Dear design team,

We rent out equipment to schools and training centres. We want a desktop teaching arm with four axes and a pneumatic gripper, 2,000 a year. Pupils will push it, stall it and unplug it, and our own workshop must be able to swap worn parts.

The arm should pick a 0.5 kg piece off the desk 300 mm from its turning axis and sweep at least 200°. Whatever it holds must stay upright everywhere, and the arm must be able to give it a quarter turn. Most lessons use 20 mm cubes. With pieces up to 250 g the three main axes should reach 320°/s; heavier ones may go slower. It should return to a taught point within 0.5 mm. Pupils also teach points by leading the arm by hand, and they change the gripper unit without tools.

It has to fit our cases: base within 180 mm square, body no wider than 240 mm, and no more than 5 kg with the gripper. It must stand free on a desk for slow work with the full load. For fast work we screw it from below to boards with four M4 holes on a 130 mm square.

We issue 12 V, 7 A power packs with a 5.5 × 2.5 mm barrel plug; the arm may draw 60 W. Our pump box gives 0.4 bar of pressure or vacuum through one hose of 4 mm bore. When our external stop switch opens, drive power must go off and stay off until somebody resets it. Use is indoors and dry. Nothing a pupil can touch may exceed 60 °C in a 25 °C room.

The maker is an ordinary equipment builder with CNC machining, sheet-metal work, printing and assembly, and suppliers for castings, mouldings, extrusions, stampings, gears, springs, electronics and surface treatment.

Kind regards,
Head of Equipment

## Design

**What half a kilo at 300 mm asks for**

1. **Load cases.** I budget 0.32 kg for wrist and gripper, 0.20 kg for the forearm, 0.47 kg for the rear arm with its linkage, 2.08 kg for the turret and 1.26 kg for the base. Three cases matter: full load far out, a stalled motor, and tipping on a bare desk.

**Keeping motors off the arm and the piece upright**

2. **A linkage, with both arm motors at the shoulder.** The alternative is a motor at each joint. A geared motor weighs 0.54 kg. At 300 mm the shoulder would then hold 0.82 × 9.81 × 0.30 = 2.4 N·m for tool and load, plus 0.54 × 9.81 × 0.123 = 0.65 N·m for the elbow motor. That passes 3 N·m before the links are counted. Instead, one motor swings the rear arm, and the other turns a 43 mm crank whose rod sets the forearm's angle to the horizontal.

3. **Levelling by rods.** A wrist motor would add weight, and lost steps would tilt the piece. Two more parallelograms, joined by a rocker at the elbow, tie the wrist to a fixed post on the turntable. They also take the moment of the 60 mm tool offset, so no motor carries it.

4. **Link lengths of 135 and 147 mm.** With the tool 60 mm ahead of the wrist, the fingertips touch the desk at 300 mm with the elbow at about 119°. The elbow may open to 150°, which gives about 330 mm. There the drive rod passes 43 × sin 150° = 21.5 mm from the shoulder axis and clears the 26 mm hub by 5 mm.

**Torque, axis by axis**

5. **One drive for three axes.** A 42 mm stepper with a 10:1 planetary gearhead gives 0.45 × 10 × 0.9 = 4 N·m at 1.5 A. It runs at 1.1 A for 3 N·m, and takes 1.5 A only to speed up or brake.
   - Rear arm: (0.5 + 0.32 + 0.20) × 9.81 × 0.135 + 0.47 × 9.81 × 0.068 = 1.7 N·m.
   - Forearm: 0.82 × 9.81 × 0.147 + 0.20 × 9.81 × 0.074 = 1.3 N·m.
   - Turret: no weight to hold. Load, arm and turret have about 0.09 kg·m² at 300 mm, so 4 N·m gives about 44 rad/s².
   - Tool: a standard servo, 0.35 N·m rated. Gripper and a compact load have about 0.0003 kg·m², so 100 rad/s² needs 0.03 N·m.

6. **The turret motor rides in the turret.** Drive and encoder are 85 mm long and the deck is only 57 mm high. So the motor hangs shaft down between the uprights and walks round its own fixed shaft. Two 50 × 65 × 7 bearings, 14.3 mm apart, carry the turret. The overhang of about 3 N·m puts some 210 N on each, small for this size.

7. **The arm is held on both sides.** Seen from the front, the left gearhead shaft carries it through a hub; on the right it runs on a bearing on the crank's shaft.

**Standing free on a steel floor**

8. **A 3 mm steel floor, 178 mm square.** The 158 mm shell stands on it, and the feet run along its edges. With 0.5 kg at 300 mm the centre of mass lies (0.5 × 300 + 0.32 × 290 + 0.20 × 180 + 0.47 × 62) / 4.8 = 64 mm from the axis. The line along the feet's outer edges is nearest across a corner, at 88.7 mm. A floor that ended inside the shell would have its feet at 74.5 mm and the centre of mass at 67 mm, and 1.5 N down on the gripper would tip the arm. An aluminium floor would be 0.47 kg lighter and move the centre of mass out to about 71 mm. Four M4 threads on the 130 mm square take the board's screws.

**A grip from 0.4 bar**

9. **Sliding fingers.** Pivoting fingers would meet a cube at an angle; sliding ones stay parallel. They open 27.5 mm, which leaves 3.75 mm each side of a 20 mm cube. Two links and a slider on the stem keep them centred.

10. **A 16 mm cylinder.** It gives 0.04 × 201 mm² = 8 N. Leaving out the piston seal's friction, about 7.5 N reaches the rubber jaws, which hold 2 × 0.8 × 7.5 = 12 N against the load's 4.9 N.

11. **Ball bushes.** The cylinder pulls 21 mm beside the guide rod and the jaws press 33 mm below it. On a 12 mm bush that makes end forces of about 25 N. A plain bush with friction of 0.15 would lose 2 × 25 × 0.15 = 7.5 N, nearly the whole pull.

12. **A square shank and a thumb screw** let a pupil take off the whole gripper unit; its servo lead unplugs, and its hose pulls off a barb.

**Wires that turn with the arm**

13. Harness and motor leads form a flat bundle whose U, on a 20 mm radius, rolls through the front half of the base. The board fills the rear half. At the elbow the harness runs in an open loop, plugged at both ends.

14. **Teaching and stopping.** An unlock button sits on the forearm. An encoder follows the turret, and tilt sensors follow both links. An opened stop loop clears a latch that cuts all drives and tools, and only the power button sets it again.

**How it is made at 2,000 a year**

- Base, turret halves, covers, cable guide and button: moulded ABS. Walls have draft, and the openings of base and turret slope 3.5° where steel shuts on steel.
- Link plates, uprights, post, turntable, crank, rocker and rods: laser-cut 6061-T6, with seats and threads machined afterwards. Flat shapes need no dies, and all holes that must agree are cut in one set-up where possible.
- Web, wrist block, servo bracket and gripper blocks: milled 6061-T6.
- Bearing housing, drum, hubs, pins and bushes: turned, with related seats in one chucking.
- Floor: laser-cut steel, drilled, deburred and zinc-plated.
- Bought: geared steppers, servo, cylinder, bearings, guide rod, ball bushes, switches, connectors and screws.

**Order of assembly**

1. Press bearings into rods, rocker, plates and wrist; pin the linkage together.
2. Close the rear arm and forearm plates round it; fit boards and covers.
3. Screw the side motors to their uprights, slide the shafts into the hubs, and add the turntable.
4. From below, fit the drum with its motor, the upper bearing, spacer ring, housing, lower bearing and clamp ring.
5. Slip on the base shell from below, then screw the floor, with its hub, cable guide and board, to the bearing housing.
6. Slide the base shell 45 mm up round the turret, tighten the hub's set screws through the key holes, and plug the leads. Lower it and screw it on.
7. Fit the right turret half, then the left; clamp in the gripper unit and home the arm.

For service, the left turret half comes off with two outside screws, and each arm cover with two from below.

**Check against the brief**

- 0.5 kg at 300 mm from the desk: met for reach and torque, about 330 mm; the grip is to be tested with the seal's friction.
- Sweep: met, 240°. Quarter turn: met, 180°.
- Piece stays upright: met by the linkage; play to be tested.
- 320°/s with 250 g: to be tested. About 1.5 N·m is left at that speed, and weight alone takes 1.3 N·m, so little remains for acceleration.
- Return within 0.5 mm: to be tested. It allows only 0.1° at the turret, so gearhead play matters and points should be approached from one side. The encoder sits on the motor and can't see that play, so a limit for it must be agreed with the gearhead's supplier.
- 20 mm cubes: met. Gripper change without tools: met for screw and plug; pulling the hose off by hand is to be tested. Leading by hand: button and sensors are provided; how the unlocked motors carry the arm's weight is to be worked out, and the feel to be tested.
- Base 178 mm square and body 210 mm wide: met.
- Mass: met as drawn. The groups add up to 4.3 kg. Brakes, valve and the missing end stops must share the 0.7 kg that is left; their weights are still to be added up.
- Standing free: met for slow work. At 300 mm it takes 4.8 × 9.81 × 0.0247 / 0.211 = 5.5 N down on the gripper to tip the arm, more than the weight of a second full load. At the full 330 mm the centre of mass lies at about 70 mm and 3.7 N is enough, so that pose is to be tested. A pupil who presses harder still tips it. That stays open: the buyer is to be asked whether the arm can be screwed to a board whenever pupils push or lead it. A 4 mm floor would add only 1 N for 0.24 kg, which brakes and valve need more. Fast moves need the M4 screws, which are provided.
- 12 V and 60 W: not met as planned. The drive rail is planned for 5 A, which is the whole 60 W, and the controller's 3.3 V rail comes on top. The drive rail must be held lower, and the brakes must draw their share from it; the split is to be worked out, then tested.
- Pump hose and power plug: met, with a barb for 4 mm hose and a 5.5 × 2.5 mm socket for 8 A.
- Stop and reset: planned with loop, latch and power button; to be tested.
- 60 °C: estimated 53 °C on the motor cases at 1.1 A, without the heat of the brakes' coils; to be tested with them on.
- Indoor, dry use: met; IP20 is enough for it.
- Swapping worn parts: provided for by screws and plugs; the bearings are pressed or glued in, so changing them is to be tested.
- 2,000 a year: the processes suit it; not costed.

Stopping and unplugging are not met safely. Without brakes the arm sinks when power goes, and a stop also cuts the pump's port, so a held piece may drop; either can hit a pupil's hand. Of the three main axes, only the turret has end stops; with the power off, a push can take shoulder and elbow past their ranges, so they need stops too. Each shoulder motor needs a flat brake that grips without power, as the 240 mm allowed for the body leaves (240 − 210) / 2 = 15 mm a side. Whether one that thin holds the rear arm's 1.7 N·m, which is 0.17 N·m at the motor, is to be checked. The gripper's hose needs a valve that shuts without power and keeps the vacuum in; how long it holds is to be tested. The pump box takes both switched ports, so the valve's own port, its place and its coil's heat are to be worked out.

The elbow harness bends on about 14 mm at full stretch and is a wearing part. Its life is still open and to be tested; if it is short, the loop must be made wider. At full torque a stall with the arm folded would put 4 / (0.043 × sin 15°) = 360 N on the drive rod, above its bearings' static rating of about 140 N; these are spares for the workshop. As pupils will stall it, the controller must cut that motor's torque near both ends of the elbow's travel, which isn't in the model yet, to 140 × 0.043 × sin 15° = 1.56 N·m when folded and 140 × 0.043 × sin 150° = 3.0 N·m at full stretch. At full stretch the full load needs up to 1.3 N·m. Folded, the forearm hangs 75° or more below level and needs at most 1.3 × cos 75° = 0.34 N·m; that leaves 1.2 N·m to speed it up, a third of what full torque would leave.

The model below still lacks the brakes, the valve, the end stops of shoulder and elbow, and the lower limits on the drive rail's current and the elbow motor's torque. All must be added before release.

design.py (build123d, millimetres) builds the pieces and their assembly, and ends with product, the parts list, where each made piece names the folder of its shop programs. Its other words: bodies: what moves as one, the first standing still; joins: how the copies of a body hold; joints: a tree, each at 0 in the pose drawn; holds_by: the pair that keeps a setting, or hand, or load; stops: copies that meet at the end of a range; loops: pins that close a linkage; couples: gears, screws, belts and cables; cables: drawn only; order: each copy with the way it comes from, and how far; show: about six seconds of the product at work; yearly: how many are made in a year; spec: the ratings, loads, sizes and flows of such a product; drives: what moves each axis; tools: tool points with their payload; unit: two parts of one bought reducer or screw. Part 1 of 4:

FILE: design.py
"""Four-axis desktop teaching arm with its pneumatic gripper."""

import functools
import math
from typing import NamedTuple

from build123d import *


# ---------------------------------------------------------------- axes and pose
SHOULDER_Z = 138
REAR_LENGTH = 135
FORE_LENGTH = 147
TOOL_REACH = 60  # wrist pin to tool axis
TOOL_DROP = 63  # wrist pin to the gripper's guide rod
J1, J1_RANGE = -21, (-120, 120)
J2, J2_RANGE = 54, (0, 85)  # rear arm, from upright
J3, J3_RANGE = 37, (-10, 90)  # forearm, below level
J4, J4_RANGE = 30, (-90, 90)
GRIP, GRIP_MOST = 25, 27.5  # between the fingertips
LEVEL_PIN = (33, 27)  # levelling pins, ahead of or behind their joint and above it
CRANK_LENGTH = 43  # crank and forearm tail

# ---------------------------------------------------------------- holes
PITCH = {2: 0.4, 2.5: 0.45, 3: 0.5, 4: 0.7}
CLEAR = {2.5: 2.9, 3: 3.4}
SINK = {2.5: 5.6, 3: 6.72}  # ISO 10642 heads
LEAD_IN = 0.3
DRILL_POINT = 0.3  # height of a 118 degree point, in diameters
RUN_OUT = 2  # pitches of drilled hole under a blind thread
REAM_STOCK, REAM_RUN_OUT = 0.2, 0.6
SLIP = 0.01  # off a shaft that is pushed into a bearing or reamed hole
RUN = 0.05  # off a shaft that runs or slides
PRESS = 0.03  # on a shaft that is pressed in
BOND = 0.02  # off a sleeve that is set in retaining compound
FLOAT = 0.5  # on a hole in which a part finds its own centre
TIGHT = 0.02  # off a hole that grips a dowel or a large bearing
SNUG = 0.01  # off the seat of a small bearing, N7

# ---------------------------------------------------------------- bought units
PIVOT_BEARING = (4, 8, 3, 9.2, 0.6)  # MF84ZZ: bore, outside, width, flange, its thickness
SPINDLE_BEARING = (6, 12, 4, 13.6, 0.8)  # MF126ZZ
SHOULDER_BEARING = (8, 14, 4, 15.6, 0.8)  # MF148ZZ
TURRET_BEARING = (50, 65, 7, 0, 0)  # 6810ZZ
SHIM, SPACER_D = 0.5, 6
WASHER = (4.3, 9, 0.8)  # ISO 7089 M4
MOTOR_SIDE, MOTOR_LENGTH, MOTOR_CAP, MOTOR_SCREWS = 42.3, 47, 9, 31  # NEMA 17
MOTOR_CAP_CORNER, MOTOR_STACK_CORNER = 3.5, 6.5
MOTOR_LEAN = 10
MOTOR_SOCKET = (12, 6, 9)
GEAR_D, GEAR_LENGTH, GEAR_ADAPTER, GEAR_RATIO = 36, 23, 6, 10
GEAR_PILOT, GEAR_BOLTS = 22, 28
SHAFT_D, SHAFT_LENGTH, SHAFT_FLAT, FLAT_LENGTH = 8, 25, 3.5, 12
SHAFT_CLIP = 3  # top of the circlip, from the mounting face
SERVO_LENGTH, SERVO_WIDTH, SERVO_EARS, SERVO_EAR = 40.4, 20, 54.5, 2.5  # standard servo
SERVO_UP, SERVO_DOWN, SERVO_AXIS, SERVO_HOLES = 10, 26.7, 10.1, (49.5, 10)
SERVO_COLLAR, SPLINE_D, SPLINE_LENGTH = 1.6, 5.9, 3.8
HORN_D, HORN_THICK, HORN_BOLTS = 20, 2.5, 14
CYLINDER_SIDE, CYLINDER_LENGTH, CYLINDER_BORE, CYLINDER_STROKE = 26, 46, 16, 28  # bore and stroke
CYLINDER_BOLTS, CYLINDER_PORT, PISTON_ROD = 18, 6.5, 6
BALL_BUSH = (4, 8, 12)  # LM4UU: bore, outside, length
ENCODER_SIDE, ENCODER_HEIGHT, ENCODER_MAGNET = 38, 9, (6, 2.5)  # on the back of the J1 motor
XH4, XH2 = (12.4, 5.8, 7), (7.4, 5.8, 7)  # JST sockets: width, depth, height
PH5, PH2, PH2_LYING = (11.9, 4.5, 6), (5.9, 4.5, 6), (5.9, 7.6, 4.8)
XH_PITCH, PH_PITCH = 2.5, 2
GH14 = (20.8, 4.2, 4.2)
PLUG_OUT, PLUG_GRIP = 2.8, 0.04  # a plug stands so far out of its socket, and is so much wider
JACK, JACK_LEGS = (10, 13, 9), {(0, -12.05): 3, (0, -6.05): 2.3, (-4.5, -5.05): 2.5, (4.5, -5.05): 2.5, (0, -3.05): 1.6}  # its legs' holes, from its mouth
KEY_SIDE, KEY_BODY, KEY_HEIGHT, KEY_STEM, KEY_TRAVEL = 6, 3.4, 7, 3.5, 0.5  # tact switch

# ---------------------------------------------------------------- base
BASE_SIDE, BASE_CORNER, BASE_BOTTOM, DECK_Z = 158, 15, 7.2, 57  # the shell's bosses stand on the bottom plate, its rim just clear of it
BASE_WALL, BASE_DRAFT, BASE_EDGE = 2.4, 0.6, 1.2
DECK_SIDE, DECK_CORNER, DECK_THICK, WELL_D = 152, 12, 1, 139
FOOT_HEIGHT, FOOT_LENGTH, FOOT_WIDTH = 4, 74, 5  # rubber strips along the bottom plate's four edges
FLOOR_WIDTH, FLOOR_LENGTH, FLOOR_THICK = 178, 178, 3  # bottom plate of steel, wider than the shell, which with the feet keeps the loaded arm upright at full reach
BENCH_BOLTS = 130  # four M4 on a square, to screw the base to a bench or rail for fast work
FLOOR_TOP = FOOT_HEIGHT + FLOOR_THICK
BASE_BOSSES = [(x, y) for x in (-69, 69) for y in (-54, 42)]
POWER_AT, POWER_D, POWER_HOLE = (62, 62), 16, 16.3
PORT_WIDTH, PORT_TOP = 122, 31  # opening for the connector panel
PANEL_WIDTH, PANEL_THICK, PANEL_Y, PORT_FACE = 126, 1.5, 74, 73.5
PANEL_SHOULDER, PANEL_TONGUE = 34, 70  # above that height the panel is narrow, and its guides stand clear of the power button's nut
TONGUE_UNDER = 0.8  # the tongue ends so far under the ceiling, just clear of its rounded corner
BOARD_THICK, STANDOFF, STANDOFF_STUD = 1.6, 6, 4
BOARD_Z = FLOOR_TOP + STANDOFF
BOARD_HALF, BOARD_FRONT, BOARD_BACK, BOARD_NOTCH = 73, 1, 72, 41.5  # it fills the rear half; the cable loop has the front
BOARD_SCREWS = [(-68.5, 11.5), (68.5, 11.5), (-58, 58), (66, 53), (-14, 47), (36.5, 50)]
SOCKET_SET_BACK = 0.8  # a harness socket's mouth, from its board's edge
DRIVER_ROWS, DRIVER_X, SPARE_DRIVER_Y, DRIVER_REACH = (15, 29.5, 44), -50, 54.5, 9.5  # reach: from a driver to its motor's socket
GAP_PAD = 12  # under each driver, down to the bottom plate
MOTOR_SOCKETS = [(DRIVER_X - DRIVER_REACH, y) for y in DRIVER_ROWS]
HOME_SOCKET, POWER_SOCKET, ENCODER_SOCKET = (47, 9.5), (56, 9.5), (-68.5, 27)
# rear connectors: place, width and height of the cut-out
PORTS = {"supply": (55.5, 10.6, 9.5), "usb": (40.4, 12.6, 11.5), "stepper 1": (25.2, 12.4, 6.5), "stepper 2": (11.2, 12.4, 6.5), "switched 1": (-0.3, 7.4, 6.5), "switched 2": (-9.3, 7.4, 6.5),
         "signal 1": (-18.8, 8.2, 5.2), "signal 2": (-28.8, 8.2, 5.2), "comms": (-39.6, 10.2, 5.2), "stop": (-49.3, 6.2, 5.2), "reset": (-57.6, 5.8, 6.5)}
DRIVERS = [(DRIVER_X, y) for y in DRIVER_ROWS] + [(PORTS[f"stepper {k}"][0], SPARE_DRIVER_Y) for k in (1, 2)]
GUIDE_DEPTH = 9  # of the ribs that hold the panel's tongue

# ---------------------------------------------------------------- J1 cable loop
# Harness and four leads lie as one flat bundle on the bottom plate, turn up in a U and run back under the turntable.
# The U rolls at half the turret's speed, from 213 to 333 degrees, between the two walls of the cable guide.
HARNESS_D, LEAD_D, HARNESS_RADIUS = 6, 3, 57.5  # the leads lie outside the harness, two by two
BUNDLE_IN, BUNDLE_OUT = HARNESS_RADIUS - HARNESS_D / 2, HARNESS_RADIUS + HARNESS_D / 2 + 2 * LEAD_D
CLIP_ANGLE, LAST_CLIP_ANGLE, LOOP_SPARE = 208, 140, 5  # the first clip on plate and turntable alike; the U stays so many degrees off both
CLIP_RADIUS, CLIP_WIDTH, CLIP_WALL = 49.5, 8, 1.2  # radius: of its screw
TROUGH_PLAY, TROUGH_WALL, TROUGH_TOP, TROUGH_DRAFT = 0.5, 2.3, 44, 0.7
TROUGH_START, TROUGH_END = CLIP_ANGLE + 6, BOARD_FRONT - 1.5  # an angle; the y of its end wall
TROUGH_LUGS, TROUGH_LUG = [(73, 235), (73, 305), (48, 245)], (7, 2)  # radius and angle; width and thickness
HARNESS_SOCKET = (-HARNESS_RADIUS, BOARD_FRONT + SOCKET_SET_BACK)

# ---------------------------------------------------------------- turret bearing and hubs
HOUSING_D, HOUSING_TOP, HOUSING_BOLTS, HOUSING_SHOULDER, HOUSING_RELIEF = 79, 46, 72, 61.5, 66
SWITCH_FLAT, SWITCH_Z, SWITCH_HOLES = 38.5, 34, 12
DRUM_BOTTOM, DRUM_FLOOR, DRUM_BORE, DRUM_SHOULDER = 25, 6, 38, 54
DRUM_FLANGE, DRUM_FLANGE_THICK, DRUM_BOLTS = 72, 6, 63
CLAMP_BORE, CLAMP_THICK, CLAMP_BOLTS = 35, 3, 44
CLAMP_DRAW = 0.3  # the bearings stand so far out of the drum, so that the ring clamps them
HUB_D, HUB_LENGTH, HUB_PILOT, HUB_PILOT_LENGTH, HUB_BOLTS = 26, 8, 12, 2.5, 19
KEY_ANGLES, KEY_HOLE = (225, 315), 5  # the J1 hub's set screws are tightened last, through the housing and the cable guide
KEY_Z = FLOOR_TOP + HUB_LENGTH / 2
FLAG_RADIUS, FLAG_ANGLE, FLAG_LENGTH = 46, 150, 18  # the pin that breaks the home switch's beam and meets the stops
STOP_D, STOP_Z, STOP_LENGTH, STOP_DEPTH, STOP_BEYOND = 5, 41.5, 14, 4, 10
STOP_ANGLES = (FLAG_ANGLE + J1_RANGE[0] - STOP_BEYOND, FLAG_ANGLE + J1_RANGE[1] + STOP_BEYOND)
DOWEL_D, DOWEL_LENGTH, DOWEL_IN = 3, 8, 4.5  # in: how far it stands in the piece that is slid on
DIAMOND_D, DIAMOND_LAND, DIAMOND_WAIST = 2.97, 0.8, 2.6  # the second pin of a pair only clocks; it gives 0.05 each way along the line to the first
DIAMOND_HEAD, DIAMOND_SHANK, DIAMOND_SHANK_LENGTH = 3, 2, 3  # its head is shut in between the plate that holds the shank and the floor of a blind hole
HOUSING_PIN_ANGLE, DRUM_PIN_ANGLE = 0, 65

# ---------------------------------------------------------------- turret
TABLE_D, TABLE_THICK, TABLE_WINDOW = 137, 4, 43.5
TABLE_UNDER = DECK_Z - TABLE_THICK
CABLE_SLOT, CABLE_SLOT_ANGLE = (30, 15), 111  # the bundle rises through it aslant, and every plug passes it
GROMMET_LIP, GROMMET_RIM = 1.5, 1
UPRIGHT_IN, UPRIGHT_THICK, UPRIGHT_FOOT, UPRIGHT_HEAD = 23, 6, 41, 21
UPRIGHT_SCREW, UPRIGHT_DOWEL = 35, 22  # the screws lie outside the bearing housing, where a key reaches them from below
UPRIGHT_OUT = UPRIGHT_IN + UPRIGHT_THICK
POST_SCREWS, POST_FOOT = (43.5, 57.5), 5  # with a dowel between them; the foot ends so far beyond them
SHELL_WALL, SHELL_SEAM, SHELL_BOTTOM, SHELL_FOOT_DRAFT = 2.2, 0.15, 57.2, 0.6
SHELL_FOOT, SHELL_FRONT_LEAN, SHELL_CORNER = 68, 13, 12
SHELL_HALF, SHELL_SIDE_LEAN = 46, 4
SHELL_BACK_KNEE, SHELL_BACK_LEAN = 100, 18
SHELL_TOP, SHELL_WINDOW = 30.5, 45  # about the shoulder axis, leaning with the motors
LEDGE_Z, LEDGE_HALF = 75, 35
SLOT_HALF, SLOT_BOTTOM = 23, 117.5
# The left half is screwed on from outside; with it off, a driver reaches the right half's screws through the left upright
SHELL_BOSSES, SHELL_WELLS = [(-25, 84), (-25, 111), (25, 84), (25, 104)], [(-26, 94), (26, 94)]  # the highest lies above the J1 motor's socket
SHELL_HOLE, SHELL_WELL, SHELL_WELL_FLOOR = 4, 6.4, 2
DRAFT, SHUT_OFF = 1, 3.5  # shut-off: the lean of an opening's edge, where the mould's halves close on each other
INSIDE_ROUND = 1.2  # where two walls of a shell meet
RIGHT_GATE_Z, LEFT_GATE_Z, GATE_RELIEF = 75, 85, (8, 0.5)  # each half is gated on the rear seam, opposite a relief in the other that clears the vestige

# ---------------------------------------------------------------- links: along the link, across it, and w from the arm's plane to the far side
PLATE = 3
REAR_HALF, FORE_HALF = 20, 14  # over the plates
REAR_IN, FORE_IN = REAR_HALF - PLATE, FORE_HALF - PLATE
PLATE_TOP = 59.5  # under the covers
DISC_D, DISC_INLAY, DISC_THICK, DISC_RECESS = 66, 59, 1, 59.8
DISC_BOLTS, DISC_ANGLE = 36, 78  # the elbow axle is one of the disc's three screws
REAR_OUTLINE = [(0, -1), (140, -1), (140, 50.5), (128, 50.5, 2), (121, PLATE_TOP, 3), (14, PLATE_TOP, 3), (7, 50.5, 2), (-2, 50.5, 3), (-14, 5)]
REAR_WINDOW = [(38, 13, 6), (99, 13, 4), (99, 29, 5), (38, 29, 7)]
REAR_HUB = 16
WEB_SPAN, WEB_UNDER, WEB_THICK, WEB_SCREWS, WEB_SCREW_AT = (44, 98), -1, 7.5, (54, 88), 3
WEB_STEP, WEB_FLOOR = 7, 2  # the step clears the crank when the arm is folded
FORE_TAIL = 49
FORE_OUTLINE = [(14, 0), (140, 0), (150, 8), (157.2, 13), (138, 47, 1.5), (100.5, 49, 2), (96, PLATE_TOP, 3), (8, PLATE_TOP, 3), (0, 43), (0, -7)]
FORE_WINDOW = [(23, 15, 4), (112, 15, 4), (112, 33, 6), (23, 33, 6)]
FORE_LOBE = (144.5, 5.5, 15)
FORE_SPACERS, FORE_SPACER_D = [(35, 4), (103, 4)], 6
BAR, BAR_WIDTH, BAR_UNDER = 6, 10, 52  # bars that carry board and cover
REAR_BARS, FORE_BARS = [(32, 0), (103, 0)], [(21, -3), (79, -3)]  # their cover screws; the forearm's pass beside its rod
BAR_SCREW = -4.5  # the plate screws, from the cover screw
ARM_BOARD_AT = BAR_UNDER + BAR
REAR_BOARD, FORE_BOARD = (16, 119, 26), (6, 96, 21.6)  # from, to, width
ROD_EYE, ROD_WIDTH, ROD_THICK = 7, 7, 3
ROCKER_W, ROCKER_THICK, ROCKER_HUB, ROCKER_TIP = -1, 6, 8, 5.5
CRANK_THICK, CRANK_TIP = 4, 7.5
PIN_HEAD, PIN_HEAD_THICK, PIN_STEP, PIN_THREAD = 9, 1.6, 0.4, 4.8  # rod pins, whose heads are wider than the bearings' seats and keep the rods on
PIN_DRAW = 0.1  # the seat is so much shorter than bearing and shim, which the head then clamps
PIN_SLOT = (1, 0.8)
AXLE_DRAW = 0.6  # an axle is so much shorter than what its two screws clamp
AXLE_THREAD, SPACER_THREAD = (2, 4), (2.5, 6)  # size and depth

# ---------------------------------------------------------------- covers
COVER_TOP, COVER_WALL, COVER_ROUND, COVER_GAP = 68, 1.8, 6, 0.2
REAR_COVER_TOP, REAR_COVER_ROUND = 66.6, 7
COVER_END_LEAN = 25
REAR_COVER = (7, 128.5)  # ends of the flat top
REAR_SKIRT = [(-12, 52.5), (1, 52.5), (38, 46.7), (40, 43.7), (95, 43.7), (97, 46.7), (134, 52.5), (147, 52.5)]
FORE_COVER = (-3, 99)
FORE_SKIRT = [(-22, 49.8), (-10, 49.8), (24, 45.6), (26, 41.6), (90, 41.6), (93, 45.6), (111, 49.3), (125, 49.3)]
NOSE_LEAN, NOSE_UNDER, NOSE_RIM = 36, 49.6, 1.5
NOSE_WALL_LEAN, NOSE_WALL_BACK = 17, 0.4
NOTCH_D, SHOULDER_NOTCH, REAR_ELBOW_NOTCH, FORE_ELBOW_NOTCH = 9, 55.7, 58, 59.5  # for the harness's grommets
FORE_SOCKETS, SMALL_SOCKETS, THERMISTOR_AT, FAN_AT, SMALL_WINDOW = (67, 57.5, 48, 38.5), 29, -4.3, 3.6, 15.6
SOCKET_FIELD = [(4, -8.5, 1), (72, -8.5, 1), (85, 8.5, 1), (17, 8.5, 1)]
UNLOCK_AT, UNLOCK_D = 89, 10

# ---------------------------------------------------------------- wrist: ahead of the wrist pin and above it
WRIST_HALF, WRIST_FRONT, WRIST_UNDER, FORK_HALF, FORK_FLOOR = 9, 40.5, -12, 5, 9
WRIST_OUTLINE = [(-1, WRIST_UNDER), (WRIST_FRONT, WRIST_UNDER), (WRIST_FRONT, 34.5, 7.5), (24, 34.5, 9), (-8.5, 4, 6), (-8.5, -5, 3)]
LEVEL_SHANK, LEVEL_FLANGE_SUNK = 6, 0.5  # the levelling axle's thick half; how deep its bush's flange lies in the fork's cheek
SLEEVE_D, SLEEVE_BORE, SLEEVE_END = 7.8, 4.1, 5.6  # between the wrist bearings' inner rings; the block's bore keeps it in line
SOCKET_SIDE, SOCKET_CORNER, SOCKET_DEPTH, THUMB_AT = 10, 2.6, 20, 29
SHANK_SIDE, SHANK_CORNER, SHANK_LENGTH = 9.9, 3, 19
BRACKET_HALF, BRACKET_END, BRACKET_UNDER, BRACKET_TOP = 10, 98, -13, 12
BRACKET_FLOOR, BRACKET_WALLS, BRACKET_LIP, BRACKET_CORNER = 4, (4, 3), 7, 2.7
SPINDLE_FLANGE, SPINDLE_STEP, SPINDLE_SHAFT, TOOL_SHAFT, TOOL_FLAT = 4, 1.5, 15, 6, 2.5
COUPLING_D, COUPLING_LENGTH, COUPLING_NOSE, COUPLING_SCREWS, COUPLING_TURN = 19, 22, 1, 6.5, 20

# ---------------------------------------------------------------- gripper: outward from a finger's face, and above the guide rod
GUIDE_D, GUIDE_LENGTH = BALL_BUSH[0], 70
FINGER_THICK, FINGER_IN, FINGER_OUT, FINGER_TOP = 10, 4.5, 13, 6.5
JAW, JAW_PAD = [(0, -24.5), (0, -30), (1.2, -33, 3.2), (0, -36), (0, -40)], 0.8  # the face that grips is a skin of black rubber
JAW_SEAT = [(x + JAW_PAD, *rest) for x, *rest in JAW]
FINGER_OUTLINE = [*JAW_SEAT, (2.6, -40, 1), (5.2, -36, 5), (9.6, -22, 30), (FINGER_OUT, -9, 15), (FINGER_OUT, FINGER_TOP, 3), (FINGER_IN, FINGER_TOP, 2.5), (FINGER_IN, -22, 3.2)]
FINGER_PIVOT = (8.2, -14)
LINK_LENGTH, LINK_EYE, LINK_WIDTH, LINK_THICK, LINK_BORE, LINK_PLAY = 30, 4, 4.6, 5, 4.5, 0.1
SLIDER_PIVOT, SLIDER_HEIGHT, SLIDER_BORE, SLIDER_COLLAR = 6.5, 8, 8, (9.6, 4)
BUSH_OUT, CAP_D, CAP_SKIRT, CAP_END = 4, 9.5, 1.5, 1  # a ball bush stands so far out of its finger, under a dust cap
PIVOT_FLANGE = (8.4, 0.8)
BLOCK_HALF, BLOCK_UNDER, BLOCK_CLAMP, BLOCK_SLIT = 4, -9.5, -5.5, 0.8
STEM_SEAT, STEM_SEAT_LENGTH = 5, 4.4
CYLINDER_AT, WING_THICK = 21, 4
LUG = 8  # that the piston rod pulls
TAIL_NECK, TAIL_PRONG, TAIL_CORNER = 5, 2, 2.2  # the block's forked tail straddles the piston rod, and keeps the fingers from swinging

LOW = (Align.CENTER, Align.CENTER, Align.MIN)
HIGH = (Align.CENTER, Align.CENTER, Align.MAX)
UP, DOWN = (0, 0, 1), (0, 0, -1)
NEAR, FAR = -1, 1


def tan(degrees):
    return math.tan(math.radians(degrees))


def cos(degrees):
    return math.cos(math.radians(degrees))


def polar(radius, degrees):
    return radius * cos(degrees), radius * cos(degrees - 90)


def bolt_circle(d, count, first, z=0, centre=(0, 0)):
    return [(centre[0] + x, centre[1] + y, z) for x, y in (polar(d / 2, first + 360 * k / count) for k in range(count))]


def slider_height(grip):
    """The slider's pivots above the guide rod, at that opening."""
    return FINGER_PIVOT[1] + math.sqrt(LINK_LENGTH**2 - (grip / 2 + FINGER_PIVOT[0] - SLIDER_PIVOT) ** 2)


BLOCK_TOP = round(slider_height(GRIP_MOST) - SLIDER_HEIGHT / 2, 2)  # stops the slider at full opening
COUPLING_TOP = TOOL_DROP + BRACKET_UNDER - COUPLING_NOSE
STEM_LENGTH = round(COUPLING_TOP - COUPLING_LENGTH / 2 - BLOCK_TOP - 0.5, 1)
DISC_AT = (REAR_LENGTH + polar(DISC_BOLTS / 2, DISC_ANGLE)[0], polar(DISC_BOLTS / 2, DISC_ANGLE)[1])
SERVO_SCREWS = [(TOOL_REACH - SERVO_AXIS + SERVO_LENGTH / 2 + a * SERVO_HOLES[0] / 2, b * SERVO_HOLES[1] / 2) for a in (-1, 1) for b in (-1, 1)]
HOUSING_DOWEL, HOUSING_DIAMOND = (polar(k * HOUSING_BOLTS / 2, HOUSING_PIN_ANGLE) for k in (1, -1))
DRUM_DOWEL, DRUM_DIAMOND = (polar(k * DRUM_BOLTS / 2, DRUM_PIN_ANGLE) for k in (1, -1))
CYLINDER_SCREWS = [(CYLINDER_AT + k * CYLINDER_BOLTS / 2, k * CYLINDER_BOLTS / 2) for k in (-1, 1)]


# ================================================================ sketches and features that many pieces share
def contour(corners, plane=Plane.XY):
    """A polygon; a corner with a third number is rounded to that radius."""
    points = [c[:2] for c in corners]
    if sum(a[0] * b[1] - b[0] * a[1] for a, b in zip(points, points[1:] + points[:1])) < 0:
        points.reverse()
    with BuildSketch(plane) as sketch:
        Polygon(*points, align=None)
        for x, y, radius in (c for c in corners if len(c) == 3):
            fillet(sketch.vertices().sort_by_distance((x, y, 0))[0], radius)
    return sketch.sketch


def lever(*eyes):
    """The outline drawn tight round circles (x, y, radius), given anticlockwise."""
    turns = [math.degrees(math.atan2(b[1] - a[1], b[0] - a[0]) - math.acos((a[2] - b[2]) / math.dist(a[:2], b[:2]))) for a, b in zip(eyes, eyes[1:] + eyes[:1])]
    rim = lambda eye, turn: Vector(eye[:2]) + Vector(polar(eye[2], turn))
    with BuildSketch() as sketch:
        with BuildLine():
            for k, eye in enumerate(eyes):
                sweep = (turns[k] - turns[k - 1]) % 360
                ThreePointArc(rim(eye, turns[k - 1]), rim(eye, turns[k] - sweep / 2), rim(eye, turns[k]))
                Line(rim(eye, turns[k]), rim(eyes[(k + 1) % len(eyes)], turns[k]))
        make_face()
    return sketch.sketch


def turned(profile):
    """Revolves a half section of (diameter, z) corners about Z."""
    revolve(contour([(d / 2, *rest) for d, *rest in profile], Plane.XZ), Axis.Z)


class Holes(NamedTuple):
    """Equal holes: their mouths, the way into the piece, a countersink's diameter, a counterbore's diameter and depth."""

    name: str
    kind: str  # drill, ream or tap
    d: float
    at: list
    along: tuple
    depth: float
    blind: bool = False
    sink: float = 0
    step: tuple = ()
    flat: bool = False  # a flat floor in place of the drill's point
    run_out: float = REAM_RUN_OUT  # drilled beyond a blind reamed hole

    @property
    def core(self):
        return round({"drill": self.d, "ream": round(self.d - REAM_STOCK, 1), "tap": self.d - PITCH.get(self.d, 0)}[self.kind], 2)

    @property
    def core_depth(self):
        return self.depth + self.blind * {"drill": 0, "ream": self.run_out, "tap": RUN_OUT * PITCH.get(self.d, 0)}[self.kind]


def drill(groups):
    """Cuts the holes in the piece that is being built."""
    for h in groups:
        mouths = [Plane(p, z_dir=-Vector(h.along)) for p in h.at]
        with Locations(*mouths):
            Cylinder(h.d / 2, h.depth, align=HIGH, mode=Mode.SUBTRACT)
            if h.core_depth > h.depth:
                Cylinder(h.core / 2, h.core_depth, align=HIGH, mode=Mode.SUBTRACT)
            if h.step:
                Cylinder(h.step[0] / 2, h.step[1], align=HIGH, mode=Mode.SUBTRACT)
            if h.sink:
                Cone(0, h.sink / 2, h.sink / 2, align=HIGH, mode=Mode.SUBTRACT)
        if h.blind and not h.flat:
            with Locations(*[m.offset(-h.core_depth) for m in mouths]):
                Cone(0, h.core / 2, DRILL_POINT * h.core, align=HIGH, mode=Mode.SUBTRACT)


def sunk(name, size, at, along, depth):
    return Holes(name, "drill", CLEAR[size], at, along, depth, sink=SINK[size])


def reamed(name, d, at, along, depth, blind=False):
    return Holes(name, "ream", d, at, along, depth, blind, sink=d + 2 * LEAD_IN)


def seat(name, bearing, at, along, depth):
    """Press seat of a flanged bearing, whose flange lies flush."""
    return Holes(name, "ream", bearing[1] - SNUG, at, along, depth, sink=bearing[3] + 0.2 + 2 * LEAD_IN, step=(round(bearing[3] + 0.2, 1), bearing[4]))


# ================================================================ base
def base_block(inset, top):
    """The drafted body of the base, so far inside its skin."""
    with BuildPart() as block:
        with BuildSketch(Plane.XY.offset(BASE_BOTTOM)):
            RectangleRounded(BASE_SIDE - 2 * inset, BASE_SIDE - 2 * inset, BASE_CORNER - inset)
        extrude(amount=top - BASE_BOTTOM, taper=DRAFT if inset else BASE_DRAFT)
        fillet(block.edges().group_by(Axis.Z)[-1], INSIDE_ROUND if inset else BASE_EDGE)
    return block.part


def port_opening(reach):
    slant = (PORT_TOP - BASE_BOTTOM) * tan(SHUT_OFF)
    corners = [(-PORT_WIDTH / 2 - slant, BASE_BOTTOM), (PORT_WIDTH / 2 + slant, BASE_BOTTOM), (PORT_WIDTH / 2, PORT_TOP, 2), (-PORT_WIDTH / 2, PORT_TOP, 2)]
    with BuildPart() as opening:
        extrude(contour(corners, Plane.XZ.offset(-PANEL_Y)), reach, dir=(0, 1, 0))
    return opening.part


BASE_CEILING = DECK_Z - DECK_THICK - BASE_WALL
BOSS_FOOT = FLOOR_TOP + 10


def boss_wells():
    """Cores out the long screw bosses from under the deck."""
    with BuildPart() as wells:
        with Locations(*[(x, y, BOSS_FOOT) for x, y in BASE_BOSSES]):
            Cone(2, 2.7, DECK_Z - BOSS_FOOT, align=LOW)
    return wells.part


def make_base_shell():
    with BuildPart() as shell:
        add(base_block(0, DECK_Z))
        with BuildSketch(Plane.XY.offset(DECK_Z)):
            RectangleRounded(DECK_SIDE + 0.4, DECK_SIDE + 0.4, DECK_CORNER + 0.2)
        extrude(amount=-DECK_THICK, mode=Mode.SUBTRACT)
        add(base_block(BASE_WALL, BASE_CEILING), mode=Mode.SUBTRACT)
        add(port_opening(10), mode=Mode.SUBTRACT)
        with Locations(*[(x, y, FLOOR_TOP) for x, y in BASE_BOSSES]):
            Cone(3.3, 4.3, BASE_CEILING - FLOOR_TOP, align=LOW)
        with BuildSketch(Plane.XY.offset(FLOOR_TOP + 1)):  # ribs that tie the bosses to the wall
            with Locations(*[(x + math.copysign(5.3, x), y) for x, y in BASE_BOSSES]):
                Rectangle(5.4, 1)
        extrude(amount=BASE_CEILING - FLOOR_TOP - 1, taper=-0.55)
        with BuildSketch(Plane.XY.offset(BASE_CEILING - GUIDE_DEPTH)):  # guides behind and beside the connector panel
            for side in (-1, 1):
                with Locations((side * (PANEL_TONGUE / 2 + 0.9), PANEL_Y + 1.1)):
                    Rectangle(1.2, 4.2)
                with Locations((side * (PANEL_TONGUE / 2 - 0.6), PANEL_Y - 0.9)):
                    Rectangle(4.2, 1.2)
        extrude(amount=GUIDE_DEPTH, taper=-DRAFT)
        add(boss_wells(), mode=Mode.SUBTRACT)
        with Locations(*[(x, y, FLOOR_TOP) for x, y in BASE_BOSSES]):
            Cone(1.2, 1.1, BOSS_FOOT - FLOOR_TOP, align=LOW, mode=Mode.SUBTRACT)
        with BuildSketch(Plane.XY.offset(BASE_CEILING)):
            Circle(WELL_D / 2)
            with Locations(POWER_AT):
                Circle(POWER_HOLE / 2)
        extrude(amount=BASE_WALL, mode=Mode.SUBTRACT)
    return shell.part


def make_deck():
    with BuildPart() as deck:
        with BuildSketch():
            RectangleRounded(DECK_SIDE, DECK_SIDE, DECK_CORNER)
            Circle(WELL_D / 2, mode=Mode.SUBTRACT)
            with Locations(POWER_AT):
                Circle(POWER_HOLE / 2, mode=Mode.SUBTRACT)
        extrude(amount=DECK_THICK)
    return deck.part


def make_connector_panel():
    board_top = STANDOFF + BOARD_THICK
    with BuildPart() as panel:
        with BuildSketch():
            RectangleRounded(PANEL_WIDTH, PANEL_SHOULDER - FLOOR_TOP, 1, align=(Align.CENTER, Align.MIN))
            RectangleRounded(PANEL_TONGUE, BASE_CEILING - FLOOR_TOP - TONGUE_UNDER, 2, align=(Align.CENTER, Align.MIN))
            for x, width, height in PORTS.values():
                with Locations((x, board_top - 0.2)):
                    RectangleRounded(width, height, 0.5, align=(Align.CENTER, Align.MIN), mode=Mode.SUBTRACT)
        extrude(amount=PANEL_THICK)
    return panel.part


HOUSING_SCREW_ANGLE = 20
BOTTOM_PLATE_HOLES = [
    Holes("shell and hub screws", "drill", CLEAR[3], [(x, y, 0) for x, y in BASE_BOSSES] + bolt_circle(HUB_BOLTS, 4, KEY_ANGLES[0] + 45), UP, FLOOR_THICK),
    sunk("housing screws", 3, bolt_circle(HOUSING_BOLTS, 4, HOUSING_SCREW_ANGLE), UP, FLOOR_THICK),
    Holes("standoffs, cable guide and clip", "tap", 3, [(x, y, 0) for x, y in BOARD_SCREWS + [polar(*p) for p in (*TROUGH_LUGS, (CLIP_RADIUS, CLIP_ANGLE))]], UP, FLOOR_THICK),
    Holes("bench screws", "tap", 4, [(a * BENCH_BOLTS / 2, b * BENCH_BOLTS / 2, 0) for a in (-1, 1) for b in (-1, 1)], UP, FLOOR_THICK),
    reamed("housing dowel", DOWEL_D - TIGHT, [(*HOUSING_DOWEL, 0)], UP, FLOOR_THICK),
    reamed("diamond pin", DIAMOND_SHANK, [(*HOUSING_DIAMOND, 0)], UP, FLOOR_THICK)]
VENTS = [(x, 60) for x in range(-48, 1, 8)]


def make_bottom_plate():
    with BuildPart() as plate:
        with BuildSketch():
            RectangleRounded(FLOOR_WIDTH, FLOOR_LENGTH, BASE_CORNER + 10)
            Circle((HUB_PILOT + FLOAT) / 2, mode=Mode.SUBTRACT)
            with Locations(*VENTS):
                SlotOverall(18, 4, rotation=90, mode=Mode.SUBTRACT)
        extrude(amount=FLOOR_THICK)
        drill(BOTTOM_PLATE_HOLES)
    return plate.part


def make_main_board():
    with BuildPart() as board:
        with BuildSketch():
            add(contour([(-BOARD_HALF, BOARD_FRONT, 2), (BOARD_HALF, BOARD_FRONT, 2), (BOARD_HALF, BOARD_BACK, 10), (-BOARD_HALF, BOARD_BACK, 10)]))
            Circle(BOARD_NOTCH, mode=Mode.SUBTRACT)
            with Locations(*[(x + math.copysign(5, x), y) for x, y in BASE_BOSSES if y > BOARD_FRONT]):
                SlotCenterToCenter(10, 10, mode=Mode.SUBTRACT)
            with Locations(*BOARD_SCREWS):
                Circle(1.6, mode=Mode.SUBTRACT)
            for leg, d in JACK_LEGS.items():
                with Locations((PORTS["supply"][0], PORT_FACE)), Locations(leg):
                    Circle(d / 2, mode=Mode.SUBTRACT)
        extrude(amount=BOARD_THICK)
    return board.part


def trough_plan(inside, outside, start, end):
    """A ring, from that angle round the front to that y."""
    reach = 2 * outside
    with BuildSketch(Plane.XY.offset(FLOOR_TOP)) as plan:
        Circle(outside)
        Circle(inside, mode=Mode.SUBTRACT)
        add(contour([(0, 0), polar(reach, start), (0, -2 * reach), (reach, -reach), (reach, end), (1, end)]), mode=Mode.INTERSECT)
    return plan.sketch


def key_notches():
    """Let the key through the foot of both walls."""
    half, top = KEY_HOLE / 2 + 0.5, KEY_Z + KEY_HOLE / 2 + 0.5
    with BuildPart() as notches:
        for angle in KEY_ANGLES:
            section = contour([(-half - 1, FLOOR_TOP), (half + 1, FLOOR_TOP), (half, top, 1.5), (-half, top, 1.5)], Plane.YZ.offset(HOUSING_D / 2))
            extrude(Rot(0, 0, angle) * section, HOUSING_D / 2)
    return notches.part


def make_cable_guide():
    inside, outside = BUNDLE_IN - TROUGH_PLAY, BUNDLE_OUT + TROUGH_PLAY
    with BuildPart() as guide:
        walls = trough_plan(inside - TROUGH_WALL, outside + TROUGH_WALL, TROUGH_START, TROUGH_END) - trough_plan(inside, outside, TROUGH_START - 1, TROUGH_END - TROUGH_WALL)
        extrude(walls, TROUGH_TOP - FLOOR_TOP, taper=TROUGH_DRAFT)
        for radius, angle in TROUGH_LUGS:
            root = outside + TROUGH_WALL / 2 if radius > outside else inside - TROUGH_WALL / 2
            with BuildSketch(Plane.XY.offset(FLOOR_TOP).rotated((0, 0, angle))):
                with Locations((radius, 0)):
                    Circle(TROUGH_LUG[0] / 2)
                with Locations(((radius + root) / 2, 0)):
                    Rectangle(abs(radius - root), TROUGH_LUG[0])
            extrude(amount=TROUGH_LUG[1], taper=DRAFT)
        with Locations(*[(*polar(*lug), FLOOR_TOP) for lug in TROUGH_LUGS]):
            Cone(CLEAR[3] / 2, CLEAR[3] / 2 + 0.05, TROUGH_LUG[1], align=LOW, mode=Mode.SUBTRACT)
        add(key_notches(), mode=Mode.SUBTRACT)
        gate = contour([(-4.5, SWITCH_Z - 4, 1), (4.5, SWITCH_Z - 4, 1), (5, TROUGH_TOP), (-5, TROUGH_TOP)], Plane.XZ.offset(inside))  # room for the home switch
        extrude(gate, 2 * TROUGH_WALL, both=True, mode=Mode.SUBTRACT)
    return guide.part


# ================================================================ turret bearing; housing, drum and spacer ring are built at their height above the desk
BEARING_W = TURRET_BEARING[2]
BEARING_UNDER = DRUM_BOTTOM - CLAMP_DRAW
HOUSING_SEAT, RING_UNDER, RING_TOP = TURRET_BEARING[1] - TIGHT, BEARING_UNDER + BEARING_W, HOUSING_TOP - BEARING_W
HOUSING_PROFILE = [(HOUSING_RELIEF + 1, FLOOR_TOP), (HOUSING_D - 1, FLOOR_TOP), (HOUSING_D, FLOOR_TOP + 0.5), (HOUSING_D, HOUSING_TOP - 0.5), (HOUSING_D - 1, HOUSING_TOP),
                   (HOUSING_SEAT + 1, HOUSING_TOP), (HOUSING_SEAT, HOUSING_TOP - 0.5), (HOUSING_SEAT, RING_TOP), (HOUSING_SHOULDER, RING_TOP), (HOUSING_SHOULDER, RING_UNDER),
                   (HOUSING_SEAT, RING_UNDER), (HOUSING_SEAT, BEARING_UNDER), (HOUSING_RELIEF, BEARING_UNDER - 1), (HOUSING_RELIEF, FLOOR_TOP + 0.5)]
HOUSING_FOOT_HOLES = [Holes("foot screws", "tap", 3, bolt_circle(HOUSING_BOLTS, 4, HOUSING_SCREW_ANGLE, FLOOR_TOP), UP, 8, True), reamed("foot dowel", DOWEL_D, [(*HOUSING_DOWEL, FLOOR_TOP)], UP, 5, True),
                      reamed("diamond pin", DOWEL_D, [(*HOUSING_DIAMOND, FLOOR_TOP)], UP, DIAMOND_HEAD + LEAD_IN, True)]
HOUSING_SWITCH_HOLES = [Holes("home switch screws", "tap", 2, [(k * SWITCH_HOLES / 2, -SWITCH_FLAT, SWITCH_Z) for k in (-1, 1)], (0, 1, 0), 4.8, True)]
HOUSING_STOP_HOLES = [Holes("stop pin", "ream", STOP_D - TIGHT, [(*polar(HOUSING_D / 2, a), STOP_Z)], (*polar(-1, a), 0), STOP_DEPTH, True, run_out=0) for a in STOP_ANGLES]
HOUSING_KEY_HOLES = [Holes("key hole", "drill", KEY_HOLE, [(*polar(HOUSING_D / 2, a), KEY_Z)], (*polar(-1, a), 0), (HOUSING_D - HOUSING_RELIEF) / 2 + 1) for a in KEY_ANGLES]


def make_bearing_housing():
    with BuildPart() as housing:
        turned(HOUSING_PROFILE)
        with Locations((0, -SWITCH_FLAT, 0)):
            Box(HOUSING_D, 5, 2 * HOUSING_TOP + 2, align=(Align.CENTER, Align.MAX, Align.CENTER), mode=Mode.SUBTRACT)
        drill(HOUSING_FOOT_HOLES + HOUSING_SWITCH_HOLES + HOUSING_STOP_HOLES + HOUSING_KEY_HOLES)
    return housing.part


DRUM_SEAT, FLANGE_UNDER = TURRET_BEARING[0] - SLIP, TABLE_UNDER - DRUM_FLANGE_THICK
DRUM_PROFILE = [(GEAR_PILOT, DRUM_BOTTOM), (DRUM_SEAT - 1, DRUM_BOTTOM), (DRUM_SEAT, DRUM_BOTTOM + 0.5), (DRUM_SEAT, HOUSING_TOP), (DRUM_SHOULDER, HOUSING_TOP), (DRUM_SHOULDER, FLANGE_UNDER),
                (DRUM_FLANGE - 1, FLANGE_UNDER), (DRUM_FLANGE, FLANGE_UNDER + 0.5), (DRUM_FLANGE, TABLE_UNDER - 0.5), (DRUM_FLANGE - 1, TABLE_UNDER), (DRUM_BORE + 2, TABLE_UNDER), (DRUM_BORE, TABLE_UNDER - 1),
                (DRUM_BORE, DRUM_BOTTOM + DRUM_FLOOR), (GEAR_PILOT + 1, DRUM_BOTTOM + DRUM_FLOOR), (GEAR_PILOT, DRUM_BOTTOM + DRUM_FLOOR - 0.5)]
DRUM_HOLES = [Holes("gearhead screws", "drill", CLEAR[3], bolt_circle(GEAR_BOLTS, 4, 45, DRUM_BOTTOM), UP, DRUM_FLOOR),
              Holes("clamp ring screws", "tap", 3, bolt_circle(CLAMP_BOLTS, 4, 0, DRUM_BOTTOM), UP, 7.5, True),
              sunk("turntable screws", 3, bolt_circle(DRUM_BOLTS, 4, 0, FLANGE_UNDER), UP, DRUM_FLANGE_THICK)]
DRUM_DOWEL_HOLES = [reamed("turntable dowel", DOWEL_D, [(*DRUM_DOWEL, TABLE_UNDER)], DOWN, DRUM_FLANGE_THICK),
                    reamed("diamond pin", DOWEL_D, [(*DRUM_DIAMOND, TABLE_UNDER)], DOWN, DIAMOND_HEAD + LEAD_IN, True)]


def make_drum():
    with BuildPart() as drum:
        turned(DRUM_PROFILE)
        drill(DRUM_HOLES + DRUM_DOWEL_HOLES)
    return drum.part


RING_BORE = TURRET_BEARING[0] + 0.1
SPACER_RING_PROFILE = [(RING_BORE, RING_UNDER), (DRUM_SHOULDER, RING_UNDER), (DRUM_SHOULDER, RING_TOP), (RING_BORE + 0.6, RING_TOP), (RING_BORE, RING_TOP - 0.3)]


def make_spacer_ring():
    with BuildPart() as ring:
        turned(SPACER_RING_PROFILE)
    return ring.part


def make_clamp_ring():
    with BuildPart() as ring:
        with BuildSketch():
            Circle(DRUM_SHOULDER / 2)
            Circle(CLAMP_BORE / 2, mode=Mode.SUBTRACT)
            with PolarLocations(CLAMP_BOLTS / 2, 4):
                Circle(CLEAR[3] / 2, mode=Mode.SUBTRACT)
        extrude(amount=CLAMP_THICK)
    return ring.part


HUB_PROFILE = [(SHAFT_D + 0.6, -HUB_PILOT_LENGTH), (HUB_PILOT - 1, -HUB_PILOT_LENGTH), (HUB_PILOT - 0.04, 0.5 - HUB_PILOT_LENGTH), (HUB_PILOT - 0.04, 0), (HUB_D - 1, 0), (HUB_D, 0.5),
               (HUB_D, HUB_LENGTH - 0.5), (HUB_D - 1, HUB_LENGTH), (SHAFT_D + 0.6, HUB_LENGTH), (SHAFT_D, HUB_LENGTH - 0.3), (SHAFT_D, 0.3 - HUB_PILOT_LENGTH)]
HUB_FACE_HOLES = [Holes("flange screws", "tap", 3, bolt_circle(HUB_BOLTS, 4, 45, HUB_LENGTH), DOWN, HUB_LENGTH)]
HUB_SET_HOLES = [Holes("set screw", "tap", 4, [(*polar(HUB_D / 2, a), HUB_LENGTH / 2)], (*polar(-1, a), 0), HUB_D / 2 - 3) for a in (0, 90)]


def make_hub():
    with BuildPart() as hub:
        turned(HUB_PROFILE)
        drill(HUB_FACE_HOLES + HUB_SET_HOLES)
    return hub.part


# ================================================================ turret
UPRIGHT_X, POST_X, POST_DOWEL = UPRIGHT_IN + UPRIGHT_THICK / 2, -ROCKER_W - ROCKER_THICK / 2, sum(POST_SCREWS) / 2
TURNTABLE_HOLES = [
    sunk("upright and post screws", 3, [(a * UPRIGHT_X, b * UPRIGHT_SCREW, 0) for a in (-1, 1) for b in (-1, 1)] + [(POST_X, y, 0) for y in POST_SCREWS], UP, TABLE_THICK),
    Holes("drum and clip screws", "tap", 3, bolt_circle(DRUM_BOLTS, 4, 0) + [(*polar(CLIP_RADIUS, a), 0) for a in (CLIP_ANGLE, LAST_CLIP_ANGLE)], UP, TABLE_THICK),
    reamed("dowels", DOWEL_D - TIGHT, [(a * UPRIGHT_X, -UPRIGHT_DOWEL, 0) for a in (-1, 1)] + [(POST_X, POST_DOWEL, 0), (*DRUM_DOWEL, 0)], UP, TABLE_THICK),
    reamed("diamond pin", DIAMOND_SHANK, [(*DRUM_DIAMOND, 0)], UP, TABLE_THICK),
    reamed("flag pin", STOP_D - TIGHT, [(*polar(FLAG_RADIUS, FLAG_ANGLE), 0)], UP, TABLE_THICK)]


def make_turntable():
    with BuildPart() as table:
        with BuildSketch():
            Circle(TABLE_D / 2)
            RectangleRounded(TABLE_WINDOW, TABLE_WINDOW, 4, mode=Mode.SUBTRACT)
            with Locations((0, -TABLE_WINDOW / 2)):  # lets the motor's socket pass
                RectangleRounded(MOTOR_SOCKET[0] + 2, 2 * MOTOR_SOCKET[1], 1, mode=Mode.SUBTRACT)
            with Locations(polar(HARNESS_RADIUS, CABLE_SLOT_ANGLE)):
                SlotOverall(*CABLE_SLOT, rotation=CABLE_SLOT_ANGLE - 90, mode=Mode.SUBTRACT)
        extrude(amount=TABLE_THICK)
        drill(TURNTABLE_HOLES)
    return table.part


FOOT_V = DECK_Z - SHOULDER_Z
UPRIGHT_FACE_HOLES = [
    reamed("gearhead pilot", GEAR_PILOT, [(0, 0, UPRIGHT_THICK)], DOWN, UPRIGHT_THICK),
    Holes("gearhead screws", "drill", CLEAR[3], bolt_circle(GEAR_BOLTS, 4, 45 + MOTOR_LEAN, UPRIGHT_THICK), DOWN, UPRIGHT_THICK),
    Holes("right shell's screws and driver", "drill", SHELL_HOLE, [(-y, z - SHOULDER_Z, UPRIGHT_THICK) for y, z in SHELL_BOSSES], DOWN, UPRIGHT_THICK),
    Holes("left shell's screws", "tap", 3, [(-y, z - SHOULDER_Z, UPRIGHT_THICK) for y, z in SHELL_WELLS], DOWN, UPRIGHT_THICK)]
UPRIGHT_FOOT_HOLES = [Holes("foot screws", "tap", 3, [(k * UPRIGHT_SCREW, FOOT_V, UPRIGHT_THICK / 2) for k in (-1, 1)], (0, 1, 0), 8, True),
                      reamed("foot dowel", DOWEL_D, [(UPRIGHT_DOWEL, FOOT_V, UPRIGHT_THICK / 2)], (0, 1, 0), 5, True)]


def make_upright():
    with BuildPart() as upright:
        with BuildSketch():
            add(contour([(-UPRIGHT_FOOT, FOOT_V), (UPRIGHT_FOOT, FOOT_V), (32, -28, 20), (18, UPRIGHT_HEAD, 18), (-18, UPRIGHT_HEAD, 18), (-32, -28, 20)]))
            add(contour([(-18, FOOT_V + 13, 5), (18, FOOT_V + 13, 5), (15, -28, 5), (-15, -28, 5)]), mode=Mode.SUBTRACT)
        extrude(amount=UPRIGHT_THICK)
        drill(UPRIGHT_FACE_HOLES + UPRIGHT_FOOT_HOLES)
    return upright.part


POST_PIN_HOLES = [Holes("rod pin", "tap", 3, [(-LEVEL_PIN[0], LEVEL_PIN[1], ROCKER_THICK)], DOWN, ROCKER_THICK)]
POST_FOOT_HOLES = [Holes("foot screws", "tap", 3, [(-y, FOOT_V, ROCKER_THICK / 2) for y in POST_SCREWS], (0, 1, 0), 8, True),
                   reamed("foot dowel", DOWEL_D, [(-POST_DOWEL, FOOT_V, ROCKER_THICK / 2)], (0, 1, 0), 5, True)]

def make_levelling_post():
    u, v = -LEVEL_PIN[0], LEVEL_PIN[1] + ROCKER_TIP
    with BuildPart() as post:
        extrude(contour([(-POST_SCREWS[1] - POST_FOOT, FOOT_V), (POST_FOOT - POST_SCREWS[0], FOOT_V), (u + 9, -15, 40), (u + 5.5, v, 5), (u - 5.5, v, 5), (u - 12, -20, 40)]), ROCKER_THICK)
        drill(POST_PIN_HOLES + POST_FOOT_HOLES)
    return post.part


LEANING = Pos(0, 0, SHOULDER_Z) * Rot(-MOTOR_LEAN, 0, 0)


def side_wall(z, inset):
    """From the seam to the tower's flat side."""
    return SHELL_HALF - (z - DECK_Z) * tan(SHELL_SIDE_LEAN) - inset


def turret_section(z, inset):
    """Round in front and behind, flat at the sides."""
    knee = (z - SHELL_BACK_KNEE + math.hypot(z - SHELL_BACK_KNEE, 8)) / 2
    back_lean = SHELL_BACK_LEAN * knee / math.hypot(z - SHELL_BACK_KNEE, 8)
    half = side_wall(z, inset)
    front = SHELL_FOOT - (z - DECK_Z) * tan(SHELL_FRONT_LEAN) - inset / cos(SHELL_FRONT_LEAN)
    back = SHELL_FOOT - knee * tan(SHELL_BACK_LEAN) - inset / cos(back_lean)
    corner = SHELL_CORNER - inset
    with BuildSketch(Plane.XY.offset(z)) as section:
        with BuildLine():
            ends = []
            for way, radius in ((-1, front), (1, back)):
                turn = math.degrees(math.acos((half - corner) / (radius - corner)))
                x, y = polar(radius, way * turn)
                flat = polar(radius - corner, way * turn)[1]
                ThreePointArc((x, y), (0, way * radius), (-x, y))
                for side in (-1, 1):
                    RadiusArc((side * half, flat), (side * x, y), -side * way * corner)
                ends.append(flat)
            for side in (-1, 1):
                Line((side * half, ends[0]), (side * half, ends[1]))
        make_face()
    return section.sketch


@functools.cache
def turret_body(inset):
    """The tower with the ledge over its right foot, so far inside the skin."""
    top, half = LEDGE_Z - inset, LEDGE_HALF - inset
    with BuildPart() as ledge:
        for x in (UPRIGHT_OUT, SHELL_FOOT + 1):
            with BuildSketch(Plane.YZ.offset(x)):
                with Locations((0, top - (x - UPRIGHT_OUT) * tan(DRAFT))):
                    RectangleRounded(2 * (half - (x - SHELL_HALF) * tan(SHUT_OFF)), 30, max(2.5 - inset, INSIDE_ROUND), align=(Align.CENTER, Align.MAX))
        loft(ruled=True)
        revolve(contour([(0, 40), (SHELL_FOOT + 0.5 - inset, 40), (SHELL_FOOT - 0.5 - inset, top - 1.5, 3), (SHELL_FOOT - 4 - inset, top + 1), (0, top + 1)], Plane.XZ.rotated((0, 0, 180))), Axis.Z, mode=Mode.INTERSECT)
    with BuildPart() as body:
        loft([turret_section(z, inset) for z in range(52, 179, 9)])
        add(ledge.part)
        split(bisect_by=Plane.XY.offset(TABLE_UNDER))
        root = [e for e in body.edges() if all(abs(p.X - side_wall(p.Z, inset)) < 0.05 and abs(p.Y) < LEDGE_HALF + 1 for p in (e @ 0, e @ 1)) and e.center().Z > DECK_Z]
        fillet(root, INSIDE_ROUND + inset)
    return body.part


def turret_openings(reach):
    """The arm's slot and all that lies above the rim."""
    rise = tan(SHUT_OFF)
    with BuildPart() as openings:
        extrude(contour([(-1, SLOT_BOTTOM), (SLOT_HALF, SLOT_BOTTOM + SLOT_HALF * rise, 6), (SLOT_HALF, 240), (-1, 240)], Plane.XZ), reach, both=True)
        rim = contour([(10, 15), (SLOT_HALF, 15), (SLOT_HALF, SHELL_TOP, 5), (45, SHELL_TOP + 22 * rise), (45, 80), (10, 80)], Plane.XZ)
        extrude(LEANING * rim, reach, both=True)
    return openings.part


def turret_half():
    """The room that the right half lies in: beside the seam and above the turntable."""
    with BuildPart() as half:
        extrude(contour([(SHELL_SEAM, SHELL_BOTTOM), (80, SHELL_BOTTOM + 80 * tan(SHELL_FOOT_DRAFT)), (80, 190), (SHELL_SEAM, 190)], Plane.XZ), 80, both=True)
    return half.part


def under_foot():
    """The shut-off under the open foot: from the rim's inner edge, it slopes down to the seam."""
    mouth = (turret_body(SHELL_WALL) & turret_half()).faces().sort_by(Axis.Z)[0]
    with BuildPart() as slope:
        extrude(mouth, SHELL_FOOT + 2, dir=(-1, 0, -tan(SHUT_OFF)))
    return slope.part


def gate_relief(z):
    length, depth = GATE_RELIEF
    section = [(SHELL_SEAM + x, z + k * (length / 2 - x)) for k, x in ((-1, 0), (-1, depth), (1, depth), (1, 0))]
    with BuildPart() as relief:
        extrude(contour(section, Plane.XZ.offset(-SHELL_FOOT)), 2 * SHELL_WALL, both=True)
    return relief.part


def boss_length(z):
    """From an upright to the shell's side wall."""
    return side_wall(z, SHELL_WALL) - UPRIGHT_OUT


@functools.cache
def turret_shell():
    """What both halves share, as it lies on the right."""
    with BuildPart() as shell:
        add(turret_body(0))
        add(turret_half(), mode=Mode.INTERSECT)
        add(turret_body(SHELL_WALL), mode=Mode.SUBTRACT)
        add(turret_openings(80), mode=Mode.SUBTRACT)
        with BuildSketch(Plane(LEANING * Plane.YZ.offset(UPRIGHT_OUT).location)):
            RectangleRounded(SHELL_WINDOW, SHELL_WINDOW, 5)
            with Locations((0, -SHELL_WINDOW / 2)):  # notch for the motor's lead; it passes the socket, so the shell comes off over the motor
                RectangleRounded(MOTOR_SOCKET[0] + 1, 2 * MOTOR_SOCKET[1], 1.5)
        extrude(amount=20, mode=Mode.SUBTRACT)
        for y, z in SHELL_BOSSES:
            with Locations(Plane((UPRIGHT_OUT, y, z), z_dir=(1, 0, 0))):
                Cone(3, 3.3, boss_length(z) + 1, align=LOW)
                Cone(1.2, 1.05, boss_length(z) - 0.5, align=LOW, mode=Mode.SUBTRACT)
    return shell.part


def make_turret_shell_right():
    with BuildPart() as shell:
        add(turret_shell())
        add(gate_relief(LEFT_GATE_Z), mode=Mode.SUBTRACT)
    return shell.part


WELL_FEET = [Plane((-UPRIGHT_OUT, y, z), z_dir=(-1, 0, 0)) for y, z in SHELL_WELLS]


def shell_wells():
    with BuildPart() as wells:
        with Locations(*[foot.offset(SHELL_WELL_FLOOR) for foot in WELL_FEET]):
            Cone(SHELL_WELL / 2, SHELL_WELL / 2 + 20 * tan(DRAFT), 20, align=LOW)
    return wells.part


def make_turret_shell_left():
    """Its four small bosses only rest on the upright."""
    with BuildPart() as shell:
        add(turret_shell())
        add(gate_relief(RIGHT_GATE_Z), mode=Mode.SUBTRACT)
        mirror(about=Plane.YZ, mode=Mode.REPLACE)
        with Locations(*WELL_FEET):
            Cone(SHELL_WELL / 2 + 1.3, SHELL_WELL / 2 + 1.6, boss_length(SHELL_WELLS[0][1]) + 1, align=LOW)
            Cone(CLEAR[3] / 2 + 0.05, CLEAR[3] / 2, SHELL_WELL_FLOOR, align=LOW, mode=Mode.SUBTRACT)
        add(shell_wells(), mode=Mode.SUBTRACT)
    return shell.part


# ================================================================ links
def outer_face(side):
    """Height of a plate's outer face, and the way into it."""
    return (0, UP) if side == NEAR else (PLATE, DOWN)


def rear_plate_holes(side):
    z, into = outer_face(side)
    axle, *screws = bolt_circle(DISC_BOLTS, 3, DISC_ANGLE + 180, z + into[2] * DISC_THICK, DISC_AT)
    shoulder = [seat("shoulder bearing", SHOULDER_BEARING, [(0, 0, z)], into, PLATE)] if side == NEAR else [
        reamed("hub pilot", HUB_PILOT, [(0, 0, z)], into, PLATE), sunk("hub screws", 3, bolt_circle(HUB_BOLTS, 4, 0, z), into, PLATE)]
    return shoulder + [
        reamed("elbow axle", PIVOT_BEARING[0], [axle], into, PLATE - DISC_THICK),
        Holes("disc screws", "tap", 2, screws, into, PLATE - DISC_THICK),
        sunk("web and bar screws", 2.5, [(s, WEB_SCREW_AT, z) for s in WEB_SCREWS] + [(s + BAR_SCREW, BAR_UNDER + BAR / 2, z) for s, _ in REAR_BARS], into, PLATE)]


def rear_plate(side):
    z, into = outer_face(side)
    with BuildPart() as plate:
        with BuildSketch() as outline:
            add(contour(REAR_OUTLINE))
            Circle(REAR_HUB)
            with Locations(DISC_AT):
                Circle(DISC_D / 2)
            fillet([v for v in outline.vertices() if abs(v.Y - WEB_UNDER) < 0.01], 8)
            add(contour(REAR_WINDOW), mode=Mode.SUBTRACT)
        extrude(amount=PLATE)
        with Locations((*DISC_AT, z)):
            Cylinder(DISC_RECESS / 2, 2 * DISC_THICK, mode=Mode.SUBTRACT)
        drill(rear_plate_holes(side))
    return plate.part


def make_rear_plate_right():
    return rear_plate(NEAR)


def make_rear_plate_left():
    return rear_plate(FAR)
